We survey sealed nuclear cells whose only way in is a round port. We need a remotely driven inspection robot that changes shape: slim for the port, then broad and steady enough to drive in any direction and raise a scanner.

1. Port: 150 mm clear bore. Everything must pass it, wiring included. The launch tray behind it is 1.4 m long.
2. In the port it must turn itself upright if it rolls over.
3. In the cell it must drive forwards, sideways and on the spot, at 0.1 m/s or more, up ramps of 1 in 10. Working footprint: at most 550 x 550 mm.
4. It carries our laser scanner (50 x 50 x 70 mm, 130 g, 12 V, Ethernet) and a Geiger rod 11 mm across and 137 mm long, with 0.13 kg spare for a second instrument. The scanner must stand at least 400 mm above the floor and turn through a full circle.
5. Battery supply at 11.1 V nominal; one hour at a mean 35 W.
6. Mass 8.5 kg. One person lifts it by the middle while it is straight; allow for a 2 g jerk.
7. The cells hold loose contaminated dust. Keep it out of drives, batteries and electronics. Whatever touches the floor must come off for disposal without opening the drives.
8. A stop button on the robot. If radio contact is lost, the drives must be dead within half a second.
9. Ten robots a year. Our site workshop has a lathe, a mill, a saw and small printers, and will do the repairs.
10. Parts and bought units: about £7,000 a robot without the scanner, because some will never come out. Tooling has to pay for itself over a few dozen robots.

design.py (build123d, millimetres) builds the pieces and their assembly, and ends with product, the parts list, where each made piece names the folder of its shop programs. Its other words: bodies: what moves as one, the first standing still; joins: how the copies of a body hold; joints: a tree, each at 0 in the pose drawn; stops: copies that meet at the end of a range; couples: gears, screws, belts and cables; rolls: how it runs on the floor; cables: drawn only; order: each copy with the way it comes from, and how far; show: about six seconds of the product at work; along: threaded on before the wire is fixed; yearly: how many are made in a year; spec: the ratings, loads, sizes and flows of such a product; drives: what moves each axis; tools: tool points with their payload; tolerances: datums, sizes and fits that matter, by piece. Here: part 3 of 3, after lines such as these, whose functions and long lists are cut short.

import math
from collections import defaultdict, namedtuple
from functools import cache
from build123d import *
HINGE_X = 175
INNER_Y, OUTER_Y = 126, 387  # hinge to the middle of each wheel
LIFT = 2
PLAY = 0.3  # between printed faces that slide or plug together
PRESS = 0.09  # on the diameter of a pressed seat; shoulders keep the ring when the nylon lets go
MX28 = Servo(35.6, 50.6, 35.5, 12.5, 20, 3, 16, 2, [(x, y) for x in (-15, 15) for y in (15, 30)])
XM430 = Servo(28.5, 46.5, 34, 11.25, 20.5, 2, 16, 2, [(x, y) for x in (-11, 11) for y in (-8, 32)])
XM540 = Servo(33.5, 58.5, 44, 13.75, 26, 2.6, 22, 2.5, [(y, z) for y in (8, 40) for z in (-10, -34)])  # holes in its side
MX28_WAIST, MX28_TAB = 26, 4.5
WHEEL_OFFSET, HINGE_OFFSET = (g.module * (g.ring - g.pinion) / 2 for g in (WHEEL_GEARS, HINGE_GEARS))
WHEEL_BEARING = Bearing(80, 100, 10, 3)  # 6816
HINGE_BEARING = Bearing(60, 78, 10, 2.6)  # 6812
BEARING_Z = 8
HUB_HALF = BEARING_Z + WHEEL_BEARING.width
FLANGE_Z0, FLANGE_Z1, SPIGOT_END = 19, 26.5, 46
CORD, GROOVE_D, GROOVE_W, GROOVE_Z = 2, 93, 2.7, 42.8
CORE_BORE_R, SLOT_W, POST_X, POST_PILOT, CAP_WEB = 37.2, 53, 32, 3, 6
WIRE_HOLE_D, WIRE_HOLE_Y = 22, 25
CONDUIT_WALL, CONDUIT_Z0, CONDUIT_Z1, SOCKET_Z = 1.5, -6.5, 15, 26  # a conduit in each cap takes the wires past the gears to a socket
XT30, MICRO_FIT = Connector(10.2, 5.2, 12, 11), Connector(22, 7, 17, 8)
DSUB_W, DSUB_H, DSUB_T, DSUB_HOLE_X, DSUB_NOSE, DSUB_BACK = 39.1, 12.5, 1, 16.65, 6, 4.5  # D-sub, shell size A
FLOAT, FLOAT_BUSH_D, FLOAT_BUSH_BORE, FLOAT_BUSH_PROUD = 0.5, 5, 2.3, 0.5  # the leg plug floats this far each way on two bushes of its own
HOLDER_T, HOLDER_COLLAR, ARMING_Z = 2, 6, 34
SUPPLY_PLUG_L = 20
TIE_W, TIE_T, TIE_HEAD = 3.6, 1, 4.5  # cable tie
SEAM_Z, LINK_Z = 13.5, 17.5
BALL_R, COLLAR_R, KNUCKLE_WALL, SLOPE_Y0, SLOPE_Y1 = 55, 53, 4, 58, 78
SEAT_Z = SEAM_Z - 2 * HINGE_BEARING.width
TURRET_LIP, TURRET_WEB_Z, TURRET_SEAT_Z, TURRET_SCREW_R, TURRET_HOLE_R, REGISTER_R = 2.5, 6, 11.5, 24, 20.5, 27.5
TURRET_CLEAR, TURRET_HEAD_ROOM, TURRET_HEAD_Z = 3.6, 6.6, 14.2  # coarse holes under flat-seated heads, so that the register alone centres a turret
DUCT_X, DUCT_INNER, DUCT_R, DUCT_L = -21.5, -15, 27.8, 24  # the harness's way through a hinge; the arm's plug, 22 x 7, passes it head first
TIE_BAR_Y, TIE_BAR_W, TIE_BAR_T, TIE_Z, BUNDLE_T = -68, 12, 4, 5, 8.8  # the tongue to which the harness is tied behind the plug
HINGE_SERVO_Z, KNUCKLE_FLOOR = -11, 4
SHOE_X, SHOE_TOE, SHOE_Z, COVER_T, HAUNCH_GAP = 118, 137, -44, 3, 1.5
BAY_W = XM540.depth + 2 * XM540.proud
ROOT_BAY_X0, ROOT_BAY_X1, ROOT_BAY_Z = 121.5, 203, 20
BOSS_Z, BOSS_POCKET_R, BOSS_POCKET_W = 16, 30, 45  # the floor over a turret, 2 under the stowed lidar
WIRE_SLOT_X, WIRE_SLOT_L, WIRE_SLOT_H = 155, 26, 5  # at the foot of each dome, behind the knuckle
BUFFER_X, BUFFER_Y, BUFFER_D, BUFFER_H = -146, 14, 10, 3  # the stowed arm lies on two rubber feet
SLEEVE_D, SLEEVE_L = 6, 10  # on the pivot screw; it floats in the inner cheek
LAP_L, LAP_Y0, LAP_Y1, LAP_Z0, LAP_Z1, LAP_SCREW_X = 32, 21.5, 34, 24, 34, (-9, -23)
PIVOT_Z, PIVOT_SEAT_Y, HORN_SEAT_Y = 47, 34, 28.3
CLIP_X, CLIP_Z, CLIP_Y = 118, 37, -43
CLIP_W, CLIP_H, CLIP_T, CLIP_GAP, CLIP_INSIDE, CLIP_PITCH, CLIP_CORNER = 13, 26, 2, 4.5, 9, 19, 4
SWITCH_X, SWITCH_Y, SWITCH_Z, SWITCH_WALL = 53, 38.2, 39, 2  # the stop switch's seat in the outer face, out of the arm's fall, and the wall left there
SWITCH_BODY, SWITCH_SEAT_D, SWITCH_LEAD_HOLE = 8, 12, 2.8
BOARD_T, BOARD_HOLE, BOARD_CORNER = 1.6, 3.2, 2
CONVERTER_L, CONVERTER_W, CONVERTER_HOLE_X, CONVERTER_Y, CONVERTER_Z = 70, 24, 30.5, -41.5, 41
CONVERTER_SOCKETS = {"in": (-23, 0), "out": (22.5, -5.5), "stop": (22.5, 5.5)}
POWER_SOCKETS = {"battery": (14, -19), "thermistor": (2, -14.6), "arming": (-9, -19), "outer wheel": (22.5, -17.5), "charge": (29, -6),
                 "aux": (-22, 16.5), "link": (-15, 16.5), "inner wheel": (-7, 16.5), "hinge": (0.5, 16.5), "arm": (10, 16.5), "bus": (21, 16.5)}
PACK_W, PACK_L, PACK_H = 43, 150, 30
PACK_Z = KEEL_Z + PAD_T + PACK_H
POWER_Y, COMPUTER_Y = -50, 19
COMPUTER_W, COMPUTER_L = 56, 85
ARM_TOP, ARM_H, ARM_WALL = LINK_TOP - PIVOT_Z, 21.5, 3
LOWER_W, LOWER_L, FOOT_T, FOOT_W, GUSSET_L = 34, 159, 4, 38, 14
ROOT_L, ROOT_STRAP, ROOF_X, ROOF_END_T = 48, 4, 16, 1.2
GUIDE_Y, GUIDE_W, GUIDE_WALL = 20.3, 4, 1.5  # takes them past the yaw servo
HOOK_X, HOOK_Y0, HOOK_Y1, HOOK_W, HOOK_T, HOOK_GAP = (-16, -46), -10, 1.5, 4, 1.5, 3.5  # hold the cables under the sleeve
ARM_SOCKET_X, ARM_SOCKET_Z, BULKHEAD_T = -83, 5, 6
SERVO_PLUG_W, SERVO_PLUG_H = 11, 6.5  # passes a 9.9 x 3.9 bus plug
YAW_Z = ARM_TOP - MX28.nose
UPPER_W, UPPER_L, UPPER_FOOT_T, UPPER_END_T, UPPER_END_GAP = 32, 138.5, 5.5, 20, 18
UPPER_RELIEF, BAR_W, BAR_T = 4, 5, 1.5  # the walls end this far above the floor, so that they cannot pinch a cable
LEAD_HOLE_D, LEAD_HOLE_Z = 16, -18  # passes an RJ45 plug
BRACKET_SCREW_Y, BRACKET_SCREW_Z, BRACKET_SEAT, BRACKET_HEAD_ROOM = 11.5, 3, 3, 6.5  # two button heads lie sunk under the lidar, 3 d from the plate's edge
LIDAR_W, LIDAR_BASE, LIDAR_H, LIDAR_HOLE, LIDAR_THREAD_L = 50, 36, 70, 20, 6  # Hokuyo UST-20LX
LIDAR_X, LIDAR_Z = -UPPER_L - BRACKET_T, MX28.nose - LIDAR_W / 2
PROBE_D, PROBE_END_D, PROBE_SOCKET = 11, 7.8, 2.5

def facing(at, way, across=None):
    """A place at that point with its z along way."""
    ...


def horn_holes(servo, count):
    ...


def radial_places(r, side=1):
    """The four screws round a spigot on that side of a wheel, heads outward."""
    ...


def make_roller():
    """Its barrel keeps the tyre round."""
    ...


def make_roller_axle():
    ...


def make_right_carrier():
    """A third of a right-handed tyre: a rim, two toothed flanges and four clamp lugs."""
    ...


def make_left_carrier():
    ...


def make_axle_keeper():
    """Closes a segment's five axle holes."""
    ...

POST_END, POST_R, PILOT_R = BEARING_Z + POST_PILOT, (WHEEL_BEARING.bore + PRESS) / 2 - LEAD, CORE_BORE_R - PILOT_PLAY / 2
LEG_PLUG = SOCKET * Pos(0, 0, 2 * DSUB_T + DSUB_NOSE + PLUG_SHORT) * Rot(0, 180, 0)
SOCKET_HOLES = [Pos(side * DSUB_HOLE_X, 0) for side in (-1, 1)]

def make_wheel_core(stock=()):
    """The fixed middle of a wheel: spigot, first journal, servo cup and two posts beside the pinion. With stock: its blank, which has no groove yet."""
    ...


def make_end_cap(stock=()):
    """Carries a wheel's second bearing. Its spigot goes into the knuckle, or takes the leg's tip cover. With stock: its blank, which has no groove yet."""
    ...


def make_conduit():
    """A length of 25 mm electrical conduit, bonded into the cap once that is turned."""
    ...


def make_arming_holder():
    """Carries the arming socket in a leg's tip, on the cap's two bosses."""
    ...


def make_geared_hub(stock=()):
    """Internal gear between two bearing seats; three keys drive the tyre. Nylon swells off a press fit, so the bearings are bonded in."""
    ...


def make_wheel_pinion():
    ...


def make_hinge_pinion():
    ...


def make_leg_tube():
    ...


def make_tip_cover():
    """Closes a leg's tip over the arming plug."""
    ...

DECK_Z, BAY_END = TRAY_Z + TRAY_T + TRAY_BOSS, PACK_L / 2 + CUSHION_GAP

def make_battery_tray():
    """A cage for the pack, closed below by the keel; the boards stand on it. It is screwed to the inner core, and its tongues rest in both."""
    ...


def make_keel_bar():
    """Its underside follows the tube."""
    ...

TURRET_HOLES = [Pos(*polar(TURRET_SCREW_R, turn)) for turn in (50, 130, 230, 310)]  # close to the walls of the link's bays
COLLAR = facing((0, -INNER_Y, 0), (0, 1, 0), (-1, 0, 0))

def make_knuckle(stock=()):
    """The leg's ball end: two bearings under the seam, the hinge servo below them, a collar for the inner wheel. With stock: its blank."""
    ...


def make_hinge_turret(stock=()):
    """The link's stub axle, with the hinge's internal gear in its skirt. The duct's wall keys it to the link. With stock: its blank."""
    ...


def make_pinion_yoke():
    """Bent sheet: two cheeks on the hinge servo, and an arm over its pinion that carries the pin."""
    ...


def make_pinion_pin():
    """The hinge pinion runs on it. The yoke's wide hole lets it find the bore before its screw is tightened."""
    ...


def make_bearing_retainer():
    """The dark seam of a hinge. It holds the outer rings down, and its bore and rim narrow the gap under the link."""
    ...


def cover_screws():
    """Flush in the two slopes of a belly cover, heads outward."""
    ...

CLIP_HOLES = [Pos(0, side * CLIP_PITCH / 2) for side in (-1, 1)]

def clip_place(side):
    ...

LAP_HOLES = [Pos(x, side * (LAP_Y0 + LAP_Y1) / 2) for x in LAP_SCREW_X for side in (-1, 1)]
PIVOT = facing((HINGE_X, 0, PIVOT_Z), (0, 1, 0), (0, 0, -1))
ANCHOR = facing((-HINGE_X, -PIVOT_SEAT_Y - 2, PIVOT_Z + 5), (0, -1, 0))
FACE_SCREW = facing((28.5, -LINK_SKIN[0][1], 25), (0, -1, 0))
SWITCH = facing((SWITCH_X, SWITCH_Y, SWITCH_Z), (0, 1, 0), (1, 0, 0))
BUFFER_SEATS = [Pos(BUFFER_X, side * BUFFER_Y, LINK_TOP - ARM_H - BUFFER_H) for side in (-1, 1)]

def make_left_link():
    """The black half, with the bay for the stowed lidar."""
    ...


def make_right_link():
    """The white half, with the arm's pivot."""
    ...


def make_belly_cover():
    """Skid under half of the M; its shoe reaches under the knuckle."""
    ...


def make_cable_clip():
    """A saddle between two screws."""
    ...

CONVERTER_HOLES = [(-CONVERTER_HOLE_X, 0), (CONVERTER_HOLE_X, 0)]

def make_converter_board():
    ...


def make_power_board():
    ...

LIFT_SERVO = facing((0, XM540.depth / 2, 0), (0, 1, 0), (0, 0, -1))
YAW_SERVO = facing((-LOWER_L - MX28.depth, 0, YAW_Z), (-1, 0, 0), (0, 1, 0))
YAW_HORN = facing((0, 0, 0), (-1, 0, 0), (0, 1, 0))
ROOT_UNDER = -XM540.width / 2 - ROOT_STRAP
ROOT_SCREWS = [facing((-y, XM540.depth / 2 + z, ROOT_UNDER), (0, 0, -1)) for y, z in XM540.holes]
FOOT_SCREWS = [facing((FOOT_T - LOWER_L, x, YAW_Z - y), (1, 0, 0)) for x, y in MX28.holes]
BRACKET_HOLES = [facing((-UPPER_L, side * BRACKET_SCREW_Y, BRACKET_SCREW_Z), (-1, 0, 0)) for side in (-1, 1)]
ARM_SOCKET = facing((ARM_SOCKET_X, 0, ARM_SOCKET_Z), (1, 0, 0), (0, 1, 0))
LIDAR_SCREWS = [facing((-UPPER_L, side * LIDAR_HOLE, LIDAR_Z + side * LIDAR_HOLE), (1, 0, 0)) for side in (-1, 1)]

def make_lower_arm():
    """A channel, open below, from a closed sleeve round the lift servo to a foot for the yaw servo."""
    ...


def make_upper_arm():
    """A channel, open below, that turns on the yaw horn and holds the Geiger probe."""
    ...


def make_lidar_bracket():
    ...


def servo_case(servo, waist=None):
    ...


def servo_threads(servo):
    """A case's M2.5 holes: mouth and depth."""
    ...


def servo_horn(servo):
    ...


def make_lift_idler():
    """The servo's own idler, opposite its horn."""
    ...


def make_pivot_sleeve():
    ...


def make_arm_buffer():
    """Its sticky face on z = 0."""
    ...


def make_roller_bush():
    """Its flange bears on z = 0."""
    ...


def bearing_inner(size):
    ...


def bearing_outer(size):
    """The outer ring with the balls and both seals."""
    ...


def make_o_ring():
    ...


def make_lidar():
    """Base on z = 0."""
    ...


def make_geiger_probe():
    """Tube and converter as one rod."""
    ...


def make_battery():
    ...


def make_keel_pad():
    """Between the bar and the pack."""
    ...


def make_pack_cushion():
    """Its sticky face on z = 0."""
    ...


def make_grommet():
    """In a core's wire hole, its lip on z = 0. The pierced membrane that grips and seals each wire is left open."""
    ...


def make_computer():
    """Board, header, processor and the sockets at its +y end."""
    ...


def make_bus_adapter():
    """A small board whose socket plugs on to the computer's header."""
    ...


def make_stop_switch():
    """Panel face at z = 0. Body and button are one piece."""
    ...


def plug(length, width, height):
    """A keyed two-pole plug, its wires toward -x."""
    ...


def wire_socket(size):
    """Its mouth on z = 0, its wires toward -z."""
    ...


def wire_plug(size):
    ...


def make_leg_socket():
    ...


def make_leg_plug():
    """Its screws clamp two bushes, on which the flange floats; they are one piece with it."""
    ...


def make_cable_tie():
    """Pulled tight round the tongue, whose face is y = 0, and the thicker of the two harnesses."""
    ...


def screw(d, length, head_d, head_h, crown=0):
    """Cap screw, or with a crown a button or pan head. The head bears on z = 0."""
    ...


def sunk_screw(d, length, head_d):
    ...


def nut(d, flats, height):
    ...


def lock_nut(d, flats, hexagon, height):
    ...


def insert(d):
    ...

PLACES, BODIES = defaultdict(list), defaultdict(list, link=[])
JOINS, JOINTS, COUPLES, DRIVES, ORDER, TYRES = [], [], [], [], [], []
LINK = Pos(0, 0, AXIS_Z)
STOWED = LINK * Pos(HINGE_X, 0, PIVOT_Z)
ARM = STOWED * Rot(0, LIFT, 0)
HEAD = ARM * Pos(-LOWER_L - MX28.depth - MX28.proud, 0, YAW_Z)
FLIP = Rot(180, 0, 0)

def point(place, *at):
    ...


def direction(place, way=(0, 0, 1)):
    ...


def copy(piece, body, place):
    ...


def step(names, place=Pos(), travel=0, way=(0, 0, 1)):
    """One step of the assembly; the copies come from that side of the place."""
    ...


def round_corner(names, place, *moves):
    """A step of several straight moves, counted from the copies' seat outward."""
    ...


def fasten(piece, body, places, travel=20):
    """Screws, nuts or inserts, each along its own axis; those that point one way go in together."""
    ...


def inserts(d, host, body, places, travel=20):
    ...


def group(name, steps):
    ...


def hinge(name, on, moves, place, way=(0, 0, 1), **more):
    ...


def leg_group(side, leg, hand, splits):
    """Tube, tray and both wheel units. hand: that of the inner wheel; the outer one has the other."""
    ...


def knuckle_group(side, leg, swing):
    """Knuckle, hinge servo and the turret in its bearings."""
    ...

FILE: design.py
def arm_group():
    """Both arm sections with their servos, the probe and the lidar."""
    lift = [copy("Lift servo", "lower arm", ARM * LIFT_SERVO), copy("Lift servo horn", "link", STOWED * LIFT_SERVO)]
    idler = copy("Lift servo idler", "link", STOWED * LIFT_SERVO)
    yaw = [copy("Yaw servo", "lower arm", ARM * YAW_SERVO), copy("Yaw servo horn", "head", ARM * YAW_SERVO)]
    tip = HEAD * YAW_HORN
    steps = [step(copy("Lower arm", "lower arm", ARM)), step([*lift, idler], ARM, XM540.length + 10, (1, 0, 0))]
    steps += fasten("Servo screw, thread lock", "lower arm", [ARM * place for place in ROOT_SCREWS])
    socket, mate = (copy(piece, "lower arm", ARM * ARM_SOCKET) for piece in ("Arm socket", "Arm plug"))
    steps += [round_corner(name, ARM, (MICRO_FIT.socket, 0, 0), (0, 0, -20)) for name in (socket, mate)]
    JOINS.extend([[socket, "Lower arm-1", "glue"], [mate, socket, "press"]])  # the plug's latch is not drawn
    steps.append(step(yaw, tip, MX28.depth + 10))
    steps += fasten("Servo screw, thread lock", "lower arm", [ARM * place for place in FOOT_SCREWS])
    upper = copy("Upper arm", "head", HEAD)
    steps.append(step(group("upper arm", [step(upper), *inserts(3, upper, "head", [HEAD * place for place in BRACKET_HOLES])]), tip, 10))
    steps += fasten("Horn screw, thread lock", "head", [tip * place * Pos(0, 0, UPPER_FOOT_T) for place in horn_holes(MX28, 4)], UPPER_L + 10)
    steps.append(step(copy("Geiger probe", "head", tip * Pos(0, 0, UPPER_FOOT_T + PLAY)), tip, UPPER_L + 5))
    steps.append(step(copy("Lidar bracket", "head", HEAD), tip, 15))
    steps += fasten("Bracket screw", "head", [HEAD * place * Pos(0, 0, BRACKET_SEAT) for place in BRACKET_HOLES], 60)
    steps.append(step(copy("Lidar", "head", HEAD * facing((LIDAR_X, 0, LIDAR_Z), (-1, 0, 0), (0, 1, 0))), tip, 50))
    steps += fasten("Lidar screw", "head", [HEAD * place for place in LIDAR_SCREWS])
    hinge("lift", "link", "lower arm", STOWED, (0, 1, 0), range=[-LIFT, 95 - LIFT])
    hinge("yaw", "lower arm", "head", tip, range=[-180, 180], after={"lift": 90 - LIFT})
    DRIVES.extend([{"joint": "lift", "by": lift, "rated": 2, "peak": 5.7, "speed": 30}, {"joint": "yaw", "by": yaw, "rated": 0.46, "peak": 2.3, "speed": 90}])
    return group("arm", steps)


LEFT, RIGHT = LINK * Pos(-HINGE_X, 0, 0), LINK * Pos(HINGE_X, 0, 0)
CONVERTER = LINK * facing((0, CONVERTER_Y, CONVERTER_Z), (0, -1, 0), (1, 0, 0))
SIDES = [LINK * Rot(0, 0, 180), LINK]

def robot():
    # Each hinge swings a quarter turn to either side of straight, so that the U can open either way.
    # That is 350 degrees of its servo, 358 from stop to stop, so the absolute encoder reads every position once.
    knuckles = [knuckle_group("left", LEFT, [-180, 0]), knuckle_group("right", RIGHT, [0, 180])]
    legs = [leg_group("left", LEFT, -1, (9, -12)), leg_group("right", RIGHT, 1, (52, 18))]
    arm = arm_group()
    covers = [[side * place for place in cover_screws()] for side in SIDES]
    sockets = [[place * Pos(0, 0, -COVER_T) for place in cover] for cover in covers]

    left, right = copy("Left link", "link", LINK), copy("Right link", "link", LINK)
    # The stop switch goes in from below, and its bush out through the wall
    white = group("right link", [step(right), *inserts(3, right, "link", sockets[1], 12),
                                 round_corner(copy("Stop switch", "link", LINK * SWITCH), LINK, (0, -18, 0), (0, 0, -70)),
                                 *fasten("Switch nut", "link", [LINK * SWITCH], 8)])
    steps = [step(left), *inserts(3, left, "link", sockets[0], 12)]
    buffers = [copy("Arm buffer", "link", LINK * seat * FLIP) for seat in BUFFER_SEATS]
    steps.append(step(buffers, LINK, 30))
    JOINS.extend([name, left, "glue"] for name in buffers)
    steps += inserts(4, left, "link", [LINK * place * Pos(0, 0, LAP_Z1) * FLIP for place in LAP_HOLES], 35)
    steps.append(step(white, LINK, LAP_L + 5, (1, 0, 0)))
    steps += fasten("Lap screw", "link", [LINK * place * Pos(0, 0, LAP_Z0) * FLIP for place in LAP_HOLES], 35)
    # The arm's lead is made up with both its plugs, and the arm plug is passed from the right collar up the duct.
    # The outside wires come down the ducts with their crimped contacts bare, which are then pushed into the two leg plugs.
    # A leg plug then stays in its knuckle: pushing the leg in mates it, and the collar's four screws keep it mated.
    # Putty, not drawn, then closes both ducts from above, before the arm goes on.
    for number, body, leg, knuckle, rest in zip((1, 2), ("left leg", "right leg"), (LEFT, RIGHT), knuckles, legs):
        steps.append(step(knuckle, leg, 70, (0, 0, -1)))
        steps += fasten("Turret screw, thread lock", "link", [leg * place * Pos(0, 0, TURRET_HEAD_Z) for place in TURRET_HOLES], 65)
        seat, tie = leg * COLLAR * LEG_PLUG, copy("Cable tie", body, leg * Pos(0, TIE_BAR_Y, TIE_Z))
        steps.append(step(copy("Leg plug", body, seat), seat, 20))
        steps += fasten("Plug screw", body, [seat * place * Pos(0, 0, DSUB_T + FLOAT_BUSH_PROUD) for place in SOCKET_HOLES])
        steps += [{"put": [tie], "in_place": "tied"}, step(rest, leg, 30, (0, -1, 0))]
        JOINS.append([tie, f"Knuckle-{number}", "tie"])
        steps += fasten("Tube screw", body, [leg * COLLAR * place for place in radial_places(COLLAR_R)])
    for side, screws in zip(SIDES, covers):
        steps += [step(copy("Belly cover", "link", side), LINK, 60, (0, 0, -1)), *fasten("Countersunk screw", "link", screws, 15)]
    steps.append(step(arm, LINK, 70))
    steps += fasten("Lift horn screw, thread lock", "link", [LINK * PIVOT * place * Pos(0, 0, HORN_SEAT_Y) for place in horn_holes(XM540, 8)], 25)
    idler = LINK * PIVOT * Pos(0, 0, -BAY_W / 2) * FLIP
    steps += fasten("Pivot sleeve", "link", [idler], 28) + fasten("Pivot screw, thread lock", "link", [idler * Pos(0, 0, SLEEVE_L)], 28)
    steps += fasten("Tie screw", "link", [LINK * ANCHOR, LINK * FACE_SCREW], 15)
    steps.append(step(copy("Converter board", "link", CONVERTER), CONVERTER, 15))
    steps += fasten("Board screw", "link", [CONVERTER * Pos(x, y, BOARD_T) for x, y in CONVERTER_HOLES])
    for side in (-1, 1):
        clip = LINK * clip_place(side)
        steps += [step(copy("Cable clip", "link", clip), clip, 10), *fasten("Clip screw", "link", [clip * place * Pos(0, 0, CLIP_T) for place in CLIP_HOLES], 15)]
    ORDER.extend(steps)


robot()


# ---------------------------------------------------------------- harness

CABLES = []
RED, DARK, GREY = "#b02424 plastic", "black plastic", "#2a3350 plastic"
THIN, LEAD_D, BUS_D, POWER_D, ETHERNET_D = 1.5, 2, 2.4, 2.3, 3
MIDDLE_Y = -(INNER_Y + OUTER_Y) / 2
DECK_TOP = DECK_Z + BOARD_T
BULKHEAD_Y, FAR_BULKHEAD_Y = -INNER_Y - SPIGOT_END, -OUTER_Y + SPIGOT_END
SOCKET_Y, PLUG_Y = SOCKET_Z - DSUB_BACK - INNER_Y, LEG_PLUG.position.Z + DSUB_BACK - INNER_Y
WIRE_PITCH = 1.7
SERVO_TAIL_Z = MX28.length - MX28.nose - WHEEL_OFFSET
LEGS = {-1: ("left leg", LEFT), 1: ("right leg", RIGHT)}
AHEAD, BACK, RISING, FALLING, LEFTWARD, RIGHTWARD = (0, 1, 0), (0, -1, 0), (0, 0, 1), (0, 0, -1), (-1, 0, 0), (1, 0, 0)
# Where each cable lies in a leg's bundle, across it and up
LANES = {"link": (-3.5, -2.6), "supply": (-1.5, -2.6), "charge": (-1, -4.5), "hinge": (4.6, -1.5),
         "ethernet": (-3.9, 2), "arm": (-0.9, 2), "lidar": (1.5, 2), "probe": (3.8, 2)}
# The bundle turns down behind the plug and is tied to the tongue, so that its crimps never move. From there it runs under the shelf, round the
# servo, and rolls behind it as the hinge turns. Each row: place, heading, and the way across the bundle, as it lies in the U
BUNDLE_Y = TIE_BAR_Y - LANES["ethernet"][1] - ETHERNET_D / 2
TIED = [((0, PLUG_Y, WIRE_HOLE_Y), AHEAD, LEFTWARD), ((0, BUNDLE_Y, TIE_Z + TIE_W), FALLING, LEFTWARD), ((0, BUNDLE_Y, TIE_Z - TIE_W), FALLING, LEFTWARD)]
KNUCKLE_BIGHT = [*TIED, ((12, -63, -20), (0.65, 0.6, -0.45), (-0.68, 0.73, 0)), ((22.5, -44, -25), AHEAD, LEFTWARD), ((26, -14, -26), AHEAD, LEFTWARD),
                 ((22, 12, -28), (-0.5, 0.87, 0), (-0.87, -0.5, 0)), ((0, 25, -30), LEFTWARD, BACK)]


def run(body, frame, *points):
    """Points of a cable that move with one body. A point is x, y, z, or these and a direction."""
    return [(body, frame, p) for p in points]


def cable(d, finish, *runs):
    way = [spot for stretch in runs for spot in stretch]
    places = [Vector(point(frame, *p[:3])) for _, frame, p in way]
    through = []
    for k, (body, frame, p) in enumerate(way):
        chords = [(b - a).normalized() for a, b in zip(places[max(k - 1, 0):k + 1], places[max(k - 1, 0) + 1:k + 2])]
        heading = Vector(direction(frame, p[3])) if len(p) > 3 else sum(chords, Vector())
        through.append([body, list(places[k]), [round(v, 3) for v in heading.normalized()]])
    CABLES.append({"d": d, "finish": finish, "through": through})


def backward(stretch):
    return [(body, frame, (*p[:3], *[tuple(-v for v in way) for way in p[3:]])) for body, frame, p in reversed(stretch)]


def beside(stretch, *shift):
    """The same way for the other wire of a pair."""
    return [(body, frame, (*(a + b for a, b in zip(p, shift)), *p[3:])) for body, frame, p in stretch]


def from_socket(name, height=20, wire=0):
    """Up out of a socket of the power board, and over toward the hinge. wire: which of a lead's single wires."""
    x, y = POWER_SOCKETS[name]
    y += MIDDLE_Y + POWER_Y
    return [(x - wire * WIRE_PITCH, y, DECK_TOP + 6, RISING), (0.9 * x - wire * WIRE_PITCH, y + height - 6, DECK_TOP + height, AHEAD)]


def lane(name, wire=0):
    return LANES[name][0] + wire * WIRE_PITCH, LANES[name][1]


def to_leg_socket(side, u, v):
    """Through the inner core's grommet and the cap's conduit."""
    return [(-side * u, BULKHEAD_Y - 22, WIRE_HOLE_Y + 3 + v / 2, AHEAD), *[(-side * u, y, WIRE_HOLE_Y + v, AHEAD) for y in (BULKHEAD_Y - 2, SOCKET_Y)]]


def in_knuckle(side, rows, u, v):
    """One cable's lane in the bundle."""
    spots = [(point(facing(*row), u, v, 0), row[1]) for row in rows]
    return run(*LEGS[side], *[(side * at[0], *at[1:], (side * way[0], *way[1:])) for at, way in spots])


def through_hinge(side, u, v):
    """From the leg's plug round the knuckle and up the turret's duct."""
    x = side * (HINGE_X + DUCT_X + u)
    return (in_knuckle(side, KNUCKLE_BIGHT, u, v)
            + run("link", LINK, (x, v, SEAT_Z - 1, RISING), (x, v, TURRET_WEB_Z + 1, RISING)))


def out_of_slot(side, u, v, x):
    """Through the hinge, and out of the slot at the foot of its dome."""
    level = ROOT_BAY_Z + WIRE_SLOT_H / 2
    return through_hinge(side, u, v) + run("link", LINK, (side * (HINGE_X + DUCT_X + u), v - 6.5, BOSS_Z + 2.7, (0, -1, 0.75)),
                                           (side * (HINGE_X + DUCT_X + u + x) / 2, -27, level), (side * x, -44, level, BACK))


def leg_harness(side):
    """Pack, arming socket and the three servos of one leg. The plugs on the board are not drawn."""
    body, leg = LEGS[side]
    tail, board_y, top = MIDDLE_Y - PACK_L / 2, MIDDLE_Y + POWER_Y, DECK_TOP + 14
    for name, d, finish, start, pin in (("battery", POWER_D, RED, 2, -2.5), ("battery", POWER_D, DARK, 5.5, 2.5), ("thermistor", THIN, DARK, -5, 0)):
        x, y = POWER_SOCKETS[name]
        x, y = x + pin, y + board_y
        cable(d, finish, run(body, leg, (start, tail - d / 2, PACK_Z - 5, RISING), (start, tail - 5, top, RISING),
                             ((start + x) / 2, (tail - 5 + y) / 2, top + 7.5, (x - start, y - tail + 5, 0)), (x, y, top, FALLING), (x, y, DECK_TOP + 8, FALLING)))

    def to_outer_core(name, pin, across, u, v):
        """A bight of 80 mm lets the lead be plugged in at the tube's mouth."""
        x, y = POWER_SOCKETS[name]
        x, y, z = x + pin, y + board_y, DECK_TOP + 27
        return [(x, y, DECK_TOP + 8, RISING), (x, y, z - 9, RISING), (x, y + 9, z, AHEAD), (x, y + 22, z, AHEAD),
                (x + across / 2, y + 22 + abs(across) / 2, z, (across, 0, 0)), (x + across, y + 22, z, BACK), (u, FAR_BULKHEAD_Y + 2, WIRE_HOLE_Y + v, BACK)]

    for pin in (-2.5, 2.5):
        cable(POWER_D, RED, run(body, leg, *to_outer_core("arming", pin, 15.5 - 2 * pin + 5, -pin, 0), (-pin, XT30.socket - ARMING_Z - OUTER_Y, WIRE_HOLE_Y, BACK)))
    cable(BUS_D, DARK, run(body, leg, *to_outer_core("outer wheel", 0, -15, 0, -5), (0, FAR_BULKHEAD_Y - 20, SERVO_TAIL_Z, (0, -0.8, -0.6))))
    cable(BUS_D, DARK, run(body, leg, *from_socket("inner wheel"), *to_leg_socket(side, 0, -7)[:2], (0, BULKHEAD_Y + 18, SERVO_TAIL_Z, (0, 0.9, -0.4))))
    u, v = lane("hinge")
    cable(BUS_D, DARK, run(body, leg, *from_socket("hinge"), *to_leg_socket(side, u, v)))
    # The hinge servo's lead has a loop, so that the plug can be wired 50 mm outside the collar
    cable(BUS_D, DARK, in_knuckle(side, TIED, u, v),
          run(body, leg, (-side * 17, -73, -12, (-side, 0, -0.15)), (-side * 30, -70, -23, FALLING), (-side * 16, -70, -33, (side, 0, 0)),
              (0, -59, -27, (0, 1, 0.3)), (0, -HINGE_OFFSET + XM430.nose - XM430.length, HINGE_SERVO_Z - 14, AHEAD)))


def in_clip(side, depth, rise, way):
    return [(side * CLIP_X + end * way * CLIP_W / 2, CLIP_Y - depth, CLIP_Z + rise, (way, 0, 0)) for end in (-1, 1)]


def to_converter(name, way):
    x, z = CONVERTER_SOCKETS[name]
    return (x, CONVERTER_Y - BOARD_T - 6, CONVERTER_Z + z, (0, way, 0))


def loose_plug(piece, at, way):
    ORDER.append(step(copy(piece, "link", LINK * facing(at, (-way[2], 0, way[0]), way)), LINK, 20, (0, -1, 0)))


def link_harness():
    """What runs along the link's inner face. Each cable breaks at the leg's socket and plug."""
    computer_y = MIDDLE_Y + COMPUTER_Y
    loose_plug("Charge plug", (-71, -48, 39), (1, 0, -0.4))
    loose_plug("Charge plug", (-40, -66, -11), (-0.25, 0, 1))
    loose_plug("Supply plug", (55, -56, 16), RIGHTWARD)
    for k, finish in enumerate((RED, DARK)):
        pair = (0, -k * WIRE_PITCH, -0.4 * k)
        for side in LEGS:
            cable(THIN, finish, run(*LEGS[side], *from_socket("charge", 22, k), *to_leg_socket(side, *lane("charge", k))))
        # Left charge lead: over the dome, through the clip, to a loose plug
        cable(THIN, finish, out_of_slot(-1, *lane("charge", k), 162 + k * WIRE_PITCH),
              beside(run("link", LINK, (-175, -53, 29), (-184, -49, 44), (-178, -40, 57), (-163, -36, 61), (-148, -42, 54), (-138, -47, 45), *in_clip(-1, 1, 3.2, 1),
                         (-95, -46, 42), (-71, -48, 39.5, (1, 0, -0.4))), *pair))
        # Right charge lead: the same, and it hangs on below the link
        cable(THIN, finish, out_of_slot(1, *lane("charge", k), 164 + k * WIRE_PITCH),
              beside(run("link", LINK, (175, -53, 28), (185, -49, 42), (183, -40, 56), (169, -35.5, 61.5), (150, -41, 56), (138, -47, 45), *in_clip(1, 1, 3.2, -1),
                         (97, -47, 33), (77, -56, 13), (55, -60, 6), (33, -57, 15), (12, -54, 24), (-14, -61, 3 - 4 * k), (-32, -65, -18),
                         (-40, -65.2, -11, (-0.25, 0, 1))), *pair))
        # 5 V from the converter to the computer, by way of a plug in the line
        cable(THIN, finish, beside(run("link", LINK, to_converter("out", -1), (27, -57, 30), (38, -57, 20), (55, -55.2, 16.2, RIGHTWARD)), *pair))
        cable(THIN, finish, beside(run("link", LINK, (55 + SUPPLY_PLUG_L, -55.2, 16.2, RIGHTWARD), (97, -48, 29), *in_clip(1, 1, 0.2, 1), (139, -48, 41), (152, -43, 53),
                                       (168, -39.5, 57.5), (180, -44, 52), (180, -51, 40), (168, -54, 28)), *pair),
              backward(out_of_slot(1, *lane("supply", 1 + k), 159 + k * WIRE_PITCH)))
        cable(THIN, finish, run(*LEGS[1], (26, computer_y - 33 + 2 * k, DECK_TOP + 3, RISING), (20, computer_y - 12, 28 - 2 * k, (-0.2, 1, 0)),
                                *to_leg_socket(1, *lane("supply", 1 + k))))
    # 12 V, ground and the stop loop from the left power board to the converter, and on to the stop switch
    for k, finish in enumerate((RED, DARK, DARK)):
        cable(THIN, finish, run(*LEGS[-1], *from_socket("aux", wire=k - 1), *to_leg_socket(-1, *lane("supply", k))))
        cable(THIN, finish, out_of_slot(-1, *lane("supply", k), 149 + k * WIRE_PITCH),
              beside(run("link", LINK, (-142, -53, 31), *in_clip(-1, 1, 0.6, 1), (-87, -46, 30), (-56, -50, 27), (-33, -59, 35), to_converter("in", 1)),
                     0, 0, -k * WIRE_PITCH))
    cable(LEAD_D, DARK, run("link", LINK, to_converter("stop", -1), (30, -56.5, 45, (1, 0, -0.1)), (44, -53, 42), (SWITCH_X, -44, SWITCH_Z, AHEAD),
                            (SWITCH_X, -30, SWITCH_Z, AHEAD), (SWITCH_X, SWITCH_Y - SWITCH_WALL - SWITCH_BODY, SWITCH_Z, AHEAD)))
    # Bus, heartbeat, ground and stop loop between the two power boards
    for side in LEGS:
        cable(LEAD_D, DARK, run(*LEGS[side], *from_socket("link"), *to_leg_socket(side, *lane("link"))))
    sag = [(131, -48, 32), (135, -59, 25), (142, -58, 20)]
    cable(LEAD_D, DARK, out_of_slot(-1, *lane("link"), 145),
          run("link", LINK, *[(-x, y, z) for x, y, z in reversed(sag)], *in_clip(-1, 3.3, -3, 1), (-87, -48, 25), (-54, -49, 21), (-18, -50, 22), (10, -51, 23),
              (33, -55, 8), (56, -56, 0), (79, -53, 8), (96, -47, 26), *in_clip(1, 2.2, -3, 1), *sag),
          backward(out_of_slot(1, *lane("link"), 145)))
    cable(LEAD_D, DARK, run(*LEGS[1], from_socket("bus")[0], (8, computer_y - 33, DECK_TOP + 27, (-0.6, 1, 0)), (-6, computer_y - 13, DECK_TOP + 15.4, FALLING)))


def arm_harness():
    """Servo bus, the lidar's Ethernet and supply, and the probe's lead. Their plugs at the computer are angled ones, not drawn."""
    sockets_y = MIDDLE_Y + COMPUTER_Y + COMPUTER_L / 2 + 2
    kinds = {"ethernet": (ETHERNET_D, GREY), "arm": (BUS_D, DARK), "lidar": (LEAD_D, DARK), "probe": (LEAD_D, DARK)}
    for name, start in (("ethernet", [(18, sockets_y, DECK_TOP + 7, (-0.7, 0.5, 0.5))]), ("probe", [(-1, sockets_y, DECK_TOP + 11, AHEAD)])):
        cable(*kinds[name], run(*LEGS[1], *start, *to_leg_socket(1, *lane(name))[1:]))
    for name, socket in (("arm", "arm"), ("lidar", "aux")):
        cable(*kinds[name], run(*LEGS[1], *from_socket(socket, 22), *to_leg_socket(1, *lane(name))))
    # The lift: a flat loop under the servo joins the duct to a hook 16 mm from the pivot, and only unrolls as the arm rises.
    for name, kind in kinds.items():
        u, v = lane(name)
        inside, x, hooked = u - lane("ethernet")[0], HINGE_X + DUCT_X + u, ROOT_UNDER - HOOK_GAP / 2
        y = HOOK_Y0 + 1.8 + inside
        cable(*kind, through_hinge(1, u, v),
              run("link", LINK, (x + 2.5, 10 - inside / 3, BOSS_Z + 2, (0.45, 0.85, 0.3)), (HINGE_X - 3, 20.3 - inside, BOSS_Z + 2.5, RIGHTWARD)),
              run("lower arm", ARM, (-2, y, hooked, LEFTWARD), (-ROOT_L, y, hooked, LEFTWARD), (ARM_SOCKET_X + MICRO_FIT.plug, y, ARM_SOCKET_Z, LEFTWARD)))
    # Behind the arm's socket the bus forks to the two servos
    back, level = ARM_SOCKET_X - MICRO_FIT.socket, ARM_TOP - ARM_WALL - SERVO_PLUG_H / 2
    cable(BUS_D, DARK, run("lower arm", ARM, (back, -9.5, 2.7, LEFTWARD), (back - 7.5, -5.7, 9.3, (0, 0.5, 0.85)), (back, -2, level + 1, RIGHTWARD),
                           (back + 16, -2, level + 1, RIGHTWARD), (XM540.nose - XM540.length, -3, 8, RIGHTWARD)))
    cable(BUS_D, DARK, run("lower arm", ARM, (back, -1, 7, LEFTWARD), (back - 30, 8, level, LEFTWARD), (-LOWER_L, 8, level, LEFTWARD)))
    # The yaw: from the guide to the bar the cables are free, with a bight for half a turn round the upper arm either way.
    for name, y, z, end in (("ethernet", 9, 2.7, [(LIDAR_X, 0, LEAD_HOLE_Z - 1, LEFTWARD)]), ("lidar", 6, 5.5, [(LIDAR_X, 3, LEAD_HOLE_Z + 2, LEFTWARD)]),
                            ("probe", 3, 7.7, [(-UPPER_L + 4, PROBE_D / 2, 0, (-1, -0.4, 0))])):
        cable(*kinds[name], run("lower arm", ARM, (back, y, ARM_SOCKET_Z, LEFTWARD), (-124, 9.5, z, LEFTWARD), (FOOT_T - LOWER_L, GUIDE_Y, z, LEFTWARD),
                                (-LOWER_L - MX28.depth - MX28.proud, GUIDE_Y, z, LEFTWARD)),
              beside(run("head", HEAD, (-11, 11, -11, (-0.1, -0.75, -0.65)), (-22, -3, -17.5, (-1, -0.3, 0.1)), (-50, 9.5, 0, LEFTWARD),
                         (UPPER_END_T - UPPER_L + 10, 8.5, 0, LEFTWARD), (UPPER_END_T - UPPER_L - BAR_W, 7.2, 0, LEFTWARD)), 0, 0, z - YAW_Z), run("head", HEAD, *end))


leg_harness(-1)
leg_harness(1)
link_harness()
arm_harness()


if __name__ == "__main__":
    def copies(name, piece):
        return [place * piece for place in PLACES[name]]

    mx28_case, mx28_horn = servo_case(MX28, MX28_WAIST), servo_horn(MX28)
    tapping, sunk, cap_m3, cap_m4 = screw(2.9, 9.5, 5.5, 2.4, 1), sunk_screw(3, 10, 6.72), screw(3, 16, 5.5, 3), screw(4, 16, 7, 4)
    short_m25, short_m3, button_m3 = screw(2.5, 6, 4.5, 2.5), screw(3, 10, 5.5, 3), screw(3, 8, 5.7, 1.65, 1.4)
    assembly = Compound(children=[
        *copies("Left link", make_left_link()),  # Left link
        *copies("Right link", make_right_link()),  # Right link
        *copies("Belly cover", make_belly_cover()),  # Belly cover
        *copies("Knuckle", make_knuckle()),  # Knuckle
        *copies("Hinge turret", make_hinge_turret()),  # Hinge turret
        *copies("Bearing retainer", make_bearing_retainer()),  # Bearing retainer
        *copies("Hinge pinion", make_hinge_pinion()),  # Hinge pinion
        *copies("Pinion yoke", make_pinion_yoke()),  # Pinion yoke
        *copies("Pinion pin", make_pinion_pin()),  # Pinion pin
        *copies("Leg tube", make_leg_tube()),  # Leg tube
        *copies("Tip cover", make_tip_cover()),  # Tip cover
        *copies("Battery tray", make_battery_tray()),  # Battery tray
        *copies("Keel bar", make_keel_bar()),  # Keel bar
        *copies("Wheel core", make_wheel_core()),  # Wheel core
        *copies("End cap", make_end_cap()),  # End cap
        *copies("Conduit", make_conduit()),  # Conduit
        *copies("Arming holder", make_arming_holder()),  # Arming holder
        *copies("Geared hub", make_geared_hub()),  # Geared hub
        *copies("Wheel pinion", make_wheel_pinion()),  # Wheel pinion
        *copies("Right carrier", make_right_carrier()),  # Right carrier
        *copies("Left carrier", make_left_carrier()),  # Left carrier
        *copies("Axle keeper", make_axle_keeper()),  # Axle keeper
        *copies("Roller", make_roller()),  # Roller
        *copies("Roller axle", make_roller_axle()),  # Roller axle
        *copies("Lower arm", make_lower_arm()),  # Lower arm
        *copies("Upper arm", make_upper_arm()),  # Upper arm
        *copies("Lidar bracket", make_lidar_bracket()),  # Lidar bracket
        *copies("Cable clip", make_cable_clip()),  # Cable clip
        *copies("Converter board", make_converter_board()),  # Converter board
        *copies("Power board", make_power_board()),  # Power board
        *copies("Wheel servo", mx28_case),  # Wheel servo
        *copies("Wheel servo horn", mx28_horn),  # Wheel servo horn
        *copies("Hinge servo", servo_case(XM430)),  # Hinge servo
        *copies("Hinge servo horn", servo_horn(XM430)),  # Hinge servo horn
        *copies("Lift servo", servo_case(XM540)),  # Lift servo
        *copies("Lift servo horn", servo_horn(XM540)),  # Lift servo horn
        *copies("Lift servo idler", make_lift_idler()),  # Lift servo idler
        *copies("Yaw servo", mx28_case),  # Yaw servo
        *copies("Yaw servo horn", mx28_horn),  # Yaw servo horn
        *copies("Wheel bearing inner ring", bearing_inner(WHEEL_BEARING)),  # Wheel bearing inner ring
        *copies("Wheel bearing outer ring", bearing_outer(WHEEL_BEARING)),  # Wheel bearing outer ring
        *copies("Hinge bearing inner ring", bearing_inner(HINGE_BEARING)),  # Hinge bearing inner ring
        *copies("Hinge bearing outer ring", bearing_outer(HINGE_BEARING)),  # Hinge bearing outer ring
        *copies("Roller bush", make_roller_bush()),  # Roller bush
        *copies("Pivot sleeve", make_pivot_sleeve()),  # Pivot sleeve
        *copies("Arm buffer", make_arm_buffer()),  # Arm buffer
        *copies("O-ring", make_o_ring()),  # O-ring
        *copies("Lidar", make_lidar()),  # Lidar
        *copies("Geiger probe", make_geiger_probe()),  # Geiger probe
        *copies("Battery", make_battery()),  # Battery
        *copies("Keel pad", make_keel_pad()),  # Keel pad
        *copies("Grommet", make_grommet()),  # Grommet
        *copies("Pack cushion", make_pack_cushion()),  # Pack cushion
        *copies("Computer", make_computer()),  # Computer
        *copies("Bus adapter", make_bus_adapter()),  # Bus adapter
        *copies("Stop switch", make_stop_switch()),  # Stop switch
        *copies("Charge plug", plug(16, 7, 4.5)),  # Charge plug
        *copies("Supply plug", plug(SUPPLY_PLUG_L, 6, 3.5)),  # Supply plug
        *copies("Arming socket", wire_socket(XT30)),  # Arming socket
        *copies("Arming plug", wire_plug(XT30)),  # Arming plug
        *copies("Arm socket", wire_socket(MICRO_FIT)),  # Arm socket
        *copies("Arm plug", wire_plug(MICRO_FIT)),  # Arm plug
        *copies("Leg socket", make_leg_socket()),  # Leg socket
        *copies("Leg plug", make_leg_plug()),  # Leg plug
        *copies("Cable tie", make_cable_tie()),  # Cable tie
        *copies("Switch nut", nut(6, 10, 3.2)),  # Switch nut
        *copies("Insert M3", insert(3)),  # Insert M3
        *copies("Insert M4", insert(4)),  # Insert M4
        *copies("Lug bolt", cap_m3),  # Lug bolt
        *copies("Lug nut", lock_nut(3, 5.5, 2.4, 4)),  # Lug nut
        *copies("Keeper screw", tapping),  # Keeper screw
        *copies("Tube screw", screw(4, 10, 7.6, 2.2, 1.9)),  # Tube screw
        *copies("Cap screw, thread lock", cap_m4),  # Cap screw, thread lock
        *copies("Lap screw", cap_m4),  # Lap screw
        *copies("Tray screw", cap_m4),  # Tray screw
        *copies("Keel screw, thread lock", short_m3),  # Keel screw, thread lock
        *copies("Pin screw, thread lock", screw(4, 8, 7.6, 2.2, 1.9)),  # Pin screw, thread lock
        *copies("Yoke screw, thread lock", short_m25),  # Yoke screw, thread lock
        *copies("Turret screw, thread lock", button_m3),  # Turret screw, thread lock
        *copies("Countersunk screw", sunk),  # Countersunk screw
        *copies("Servo screw, thread lock", screw(2.5, 8, 4.5, 2.5)),  # Servo screw, thread lock
        *copies("Lift horn screw, thread lock", short_m25),  # Lift horn screw, thread lock
        *copies("Pinion screw, thread lock", screw(2, 12, 3.8, 2)),  # Pinion screw, thread lock
        *copies("Hinge pinion screw, thread lock", screw(2, 14, 3.8, 2)),  # Hinge pinion screw, thread lock
        *copies("Horn screw, thread lock", screw(2, 8, 3.8, 2)),  # Horn screw, thread lock
        *copies("Pivot screw, thread lock", cap_m3),  # Pivot screw, thread lock
        *copies("Lidar screw", short_m3),  # Lidar screw
        *copies("Bracket screw", button_m3),  # Bracket screw
        *copies("Board screw", tapping),  # Board screw
        *copies("Clip screw", tapping),  # Clip screw
        *copies("Socket screw", tapping),  # Socket screw
        *copies("Tie screw", screw(2.9, 6.5, 5.5, 2.4, 1)),  # Tie screw
        *copies("Computer screw", screw(2.2, 6.5, 4.2, 1.8, 0.7)),  # Computer screw
        *copies("Plug screw", screw(2.2, 9.5, 4.2, 1.8, 0.7)),  # Plug screw
    ])


def made(name, material, finish):
    return name, {"folder": name.lower().replace(" ", "_"), "material": material, "finish": finish}


def bought(what, grams, finish, **more):
    return {"bought": what, "grams": grams, "finish": finish, **more}


def tapped(d, holes):
    pitch = {2: 0.4, 2.5: 0.45, 3: 0.5}[d]
    return [{"male": False, "d": d, "pitch": pitch, "from": point(place, 0, 0, 0), "to": point(place, 0, 0, -depth)} for place, depth in holes]


def servo_pieces(name, servo, what, grams):
    holes = [(place * Pos(0, 0, servo.proud), servo.proud) for place in horn_holes(servo, 8)]
    return {name: bought(what, grams - 6, "black plastic", threads=tapped(2.5, servo_threads(servo))),
            f"{name} horn": bought(what, 6, "aluminium", threads=tapped(servo.screw, holes))}


def bearing_pieces(name, what, grams):
    return {f"{name} inner ring": bought(what, 0.35 * grams, "steel"), f"{name} outer ring": bought(what, 0.65 * grams, "steel")}


WHITE, BLACK = "white plastic", "#1e1f24 plastic"
MX28_NAME = "Dynamixel MX-28T smart servo 12 V, 2.5 N m stall, 55 rpm, with absolute encoder"
XM430_NAME = "Dynamixel XM430-W350-T smart servo 12 V, 4.1 N m stall, 46 rpm, with absolute encoder"
XM540_NAME = "Dynamixel XM540-W270-T smart servo 12 V, 10.6 N m stall, 30 rpm, with absolute encoder and idler bearing"

product = {
    "name": "150 reconfigurable omnidirectional nuclear inspection robot",
    "yearly": 10,
    "pieces": {
        **dict([
            made("Left link", "PA12", "#2b2d34 plastic"), made("Right link", "PA12", WHITE), made("Belly cover", "PA12", WHITE),
            made("Knuckle", "PA12", WHITE), made("Hinge turret", "PA12", WHITE), made("Bearing retainer", "ABS", BLACK),
            made("Hinge pinion", "acetal (POM)", "#d9701e plastic"), made("Leg tube", "ABS", WHITE),
            made("Tip cover", "ABS", WHITE), made("Battery tray", "PA12", WHITE),
            made("Pinion yoke", "stainless steel 304", "stainless steel"), made("Pinion pin", "stainless steel 304", "stainless steel"),
            made("Wheel core", "PA12", WHITE), made("End cap", "PA12", WHITE), made("Geared hub", "PA12", BLACK),
            made("Wheel pinion", "acetal (POM)", "#d9701e plastic"), made("Right carrier", "PA12", BLACK), made("Left carrier", "PA12", BLACK),
            made("Axle keeper", "ABS", BLACK), made("Roller", "TPU", "#26272e plastic"), made("Roller axle", "stainless steel 304", "stainless steel"),
            made("Lower arm", "PA12", WHITE), made("Upper arm", "PA12", WHITE), made("Lidar bracket", "ABS", "#e0a814 plastic"),
            made("Cable clip", "ABS", WHITE), made("Arming holder", "ABS", WHITE),
            made("Conduit", "PVC", WHITE), made("Keel bar", "mild steel S235", "zinc steel"), made("Converter board", "FR4", "#1c3a66 plastic"),
            made("Power board", "FR4", "green plastic")]),
        **servo_pieces("Wheel servo", MX28, MX28_NAME, 72),
        **servo_pieces("Yaw servo", MX28, MX28_NAME, 72),
        **servo_pieces("Hinge servo", XM430, XM430_NAME, 82),
        **servo_pieces("Lift servo", XM540, XM540_NAME, 165),
        "Lift servo idler": bought(XM540_NAME, 8, "aluminium", threads=tapped(3, [(Pos(0, 0, -XM540.depth - XM540.proud) * FLIP, XM540.proud + 5)])),
        **bearing_pieces("Wheel bearing", "ball bearing 6816-2RZ with non-contact seals, 80 x 100 x 10", 150),
        **bearing_pieces("Hinge bearing", "ball bearing 6812-2RZ with non-contact seals, 60 x 78 x 10", 105),
        "Roller bush": bought("flanged plain bush of dry-running polymer, 3 x 4.5 x 5", 0.09, "#3a3b40 plastic", material="acetal (POM)"),
        "Pivot sleeve": bought("spacer sleeve 6 x 3.2 x 10", 1.6, "stainless steel", material="stainless steel 304"),
        "Arm buffer": {"bought": f"FOOT {BUFFER_D}x{BUFFER_H}"},
        "O-ring": {"bought": f"ORING {GROOVE_D}x{CORD}"},
        "Lidar": bought("Hokuyo UST-20LX lidar scanner 12 V 1.8 W, Ethernet", 130, "#45474c plastic",
                        threads=tapped(3, [(Pos(side * LIDAR_HOLE, -side * LIDAR_HOLE) * FLIP, LIDAR_THREAD_L) for side in (-1, 1)])),
        "Geiger probe": bought("Geiger probe sensor, SBM-20 tube with its own converter, 5 V, USB", 20, "brass"),
        "Battery": bought("lithium-polymer battery 11.1 V 6 Ah with protection and balancing board, keyed XT30 plug and a 10k thermistor on its own plug", 450, "blue plastic"),
        "Keel pad": bought("self-adhesive foam tape, 1 thick", 0.7, "black plastic", material="foam"),
        "Grommet": bought("split silicone membrane grommet for a 22 mm hole", 1.5, "black rubber", material="silicone"),

        "Pack cushion": bought("self-adhesive foam tape 15 x 2", 0.15, "black plastic", material="foam"),
        "Computer": bought("Raspberry Pi 3 B single-board computer 5 V 6 W with Ethernet and radio", 45, "green paint"),
        "Bus adapter": bought("Dynamixel TTL bus adapter for the Raspberry Pi header, 5 V, with the GPIO pins broken out", 10, "green paint"),
        "Charge plug": bought("JST RCY two-pole plug, 3 A", 1, "#d02020 plastic"),
        "Supply plug": bought("Deans Micro 2R polarised two-pole plug and socket under a shrink sleeve, 5 A", 1.5, "#d02020 plastic"),
        "Arming socket": bought("XT30 two-pole socket, 15 A", 1.5, "#b8741a plastic"),
        "Arming plug": bought("XT30 loop plug as main switch, 15 A", 2, "#b8741a plastic"),
        "Arm socket": bought("Micro-Fit 3.0 socket, 14 crimped poles, 5 A", 3, "black plastic"),
        "Arm plug": bought("Micro-Fit 3.0 latching plug, 14 crimped poles, 5 A", 3, "black plastic"),
        "Leg socket": bought("D-sub DA-26 socket, 26 crimped poles, 3 A", 7, "steel"),
        "Leg plug": bought("D-sub DA-26 float-mount plug for blind mating, 26 crimped poles, 3 A", 7, "steel"),
        "Cable tie": bought("nylon cable tie 3.6 x 100", 0.3, BLACK, material="PA6"),
        "Stop switch": bought("latching stop push button switch, normally closed, 30 V 0.5 A, M6 bush", 3, "brass",
                              threads=[{"male": True, "d": 6, "pitch": 0.75, "from": [0, 0, 4], "to": [0, 0, -SWITCH_WALL]}]),
        **{name: {"bought": size, "finish": "brass" if size.startswith("INSERT") else "stainless steel"} for size, names in {
            "ISO4035 M6x0.75": ["Switch nut"], "INSERT M3x5": ["Insert M3"], "INSERT M4x6": ["Insert M4"], "ISO10511 M3": ["Lug nut"],
            "ISO4762 M3x16": ["Lug bolt", "Pivot screw, thread lock"], "ISO4762 M3x10": ["Lidar screw", "Keel screw, thread lock"],
            "ISO4762 M4x16": ["Cap screw, thread lock", "Lap screw", "Tray screw"], "ISO7380 M4x8": ["Pin screw, thread lock"],
            "ISO7380 M3x8": ["Turret screw, thread lock", "Bracket screw"], "ISO7380 M4x10": ["Tube screw"], "ISO10642 M3x10": ["Countersunk screw"],
            "ISO4762 M2.5x8": ["Servo screw, thread lock"], "ISO4762 M2.5x6": ["Lift horn screw, thread lock", "Yoke screw, thread lock"],
            "ISO4762 M2x12": ["Pinion screw, thread lock"], "ISO4762 M2x14": ["Hinge pinion screw, thread lock"],
            "ISO4762 M2x8": ["Horn screw, thread lock"], "TAPPING 2.9x6.5": ["Tie screw"], "TAPPING 2.2x6.5": ["Computer screw"],
            "TAPPING 2.2x9.5": ["Plug screw"], "TAPPING 2.9x9.5": ["Keeper screw", "Board screw", "Clip screw", "Socket screw"]}.items() for name in names},
    },
    "bodies": dict(BODIES),
    "joins": JOINS,
    "joints": JOINTS,
    "stops": [{"joint": "lift", "at": -LIFT, "between": ["Upper arm-1", "Arm buffer-1"]}],
    "couples": COUPLES,
    # At the pack's 11.1 V: peak is the stall torque and rated a fifth of it, each less a tenth in a gear stage.
    # The lift's peak is that of its 2.5 A current limit; the speeds of hinges, lift and yaw are the controller's.
    # The wheels' speed is that with no load; at rated torque it is 120 degrees a second, 0.15 m/s.
    "drives": DRIVES,
    "rolls": {"along": [1, 0, 0], "wheels": TYRES},
    "tools": [{"on": "Lidar bracket-1", "at": point(HEAD, LIDAR_X, 0, LIDAR_Z), "payload_kg": 0.13}],
    # Rails
    #   Pack, 11.1 V 6 Ah in each leg -> power board, 10 A fuse -> arming socket and plug in the leg's tip -> power board.
    #   Charge, 19 V 1 A: red plug -> blocking diode and charger on the power board -> fuse -> pack, 12.6 V 1 A; the pack balances its own cells.
    #     It charges with the arming plug out, and only while the pack's own thermistor reads 0 to 40 C.
    #   Drive rail, 11.1 V, 8.5 A at most in the right leg and 4.7 A in the left: through the power board's 10 A relay to its four servo sockets.
    #   Auxiliary rail, 11.1 V 2 A, fused: left board -> converter board; right board -> lidar, 0.15 A.
    #   5 V 2 A, fused and clamped: converter board -> computer, 1.2 A, which feeds the bus adapter and the Geiger probe.
    #     The converter is set to 5.1 V, for what the lead and its plugs drop.
    #     Its plug in the line is of another family than the charge plugs. On the boards, no lead fits a socket of another voltage.
    # Loads; each servo holds its own driver and absolute encoder, and none has a mechanical brake
    #   Wheel servos, 1.3 A stalled, and hinge servos, 2.1 A: a three-wire bus cable each from a 3 A socket of their leg's power board.
    #   Lift servo, limited to 2.5 A, and yaw servo, 1.3 A stalled: one cable from a 10 A socket of the right board, on paired poles of the
    #     leg's plug, that forks behind the arm's socket.
    #   Bus data: computer -> bus adapter -> right power board -> link cable -> left power board.
    #   Tilt sensor: a chip on the right power board, read by the computer over two more wires of the cable between them.
    #   Lidar: Ethernet cable to the computer. Geiger probe: one cable for supply and data to the computer.
    #   Heartbeat: the computer's control loop toggles a GPIO pin at 100 Hz while it hears the operator -> bus adapter -> right power board
    #     -> link cable -> left power board. On each board it retriggers a 0.1 s timer, which holds a transistor on in series with the relay's coil.
    #   Stop switch: carries both relays' coils to ground through the converter board.
    #   When the switch opens, or within 0.2 s of the last beat (left pack, 5 V, program or radio lost), the relays cut the drive rails and
    #     put a resistor across each, so that the motors brake: the arm sinks at about 60 degrees a second on to its buffers.
    # The cables end where their plugs would sit; the loose wires outside are dressed inside the wheels' circle
    "cables": CABLES,
    "order": ORDER,
    "show": [
        {"move": {"lift": 90 - LIFT}, "seconds": 1.2},
        {"move": {"roll": 300, "yaw": 180}, "seconds": 1.6},
        {"move": {"roll": 0, "yaw": -180}, "seconds": 1.6},
        {"move": {"yaw": 0}, "seconds": 0.6},
        {"move": {"lift": -LIFT}, "seconds": 1},
        {"move": {"left hinge": -90, "right hinge": 90}, "seconds": 1.6},
    ],
    "tolerances": {name: {"features": [{"at": at, "size": size} for at, size in features]} for name, features in {
        "Wheel core": [([(WHEEL_BEARING.bore + PRESS) / 2, 0, -(BEARING_Z + HUB_HALF) / 2], "js7"), ([PILOT_R, 0, POST_END - POST_PILOT / 2], "js7")],
        "End cap": [([(WHEEL_BEARING.bore + PRESS) / 2, 0, (BEARING_Z + HUB_HALF) / 2], "js7"), ([CORE_BORE_R, 0, POST_END - POST_PILOT / 2], "JS7")],
        "Hinge turret": [([(HINGE_BEARING.bore + PRESS) / 2, 0, (SEAT_Z + SEAM_Z) / 2], "js7")],
        "Knuckle": [([(HINGE_BEARING.outside - PRESS) / 2, 0, (SEAT_Z + SEAM_Z) / 2], "JS7")]}.items()},
    "spec": {"grams": 8500, "size": [497, 491, None], "volts": 11.1, "watts": 35, "run_hours": 1},
}
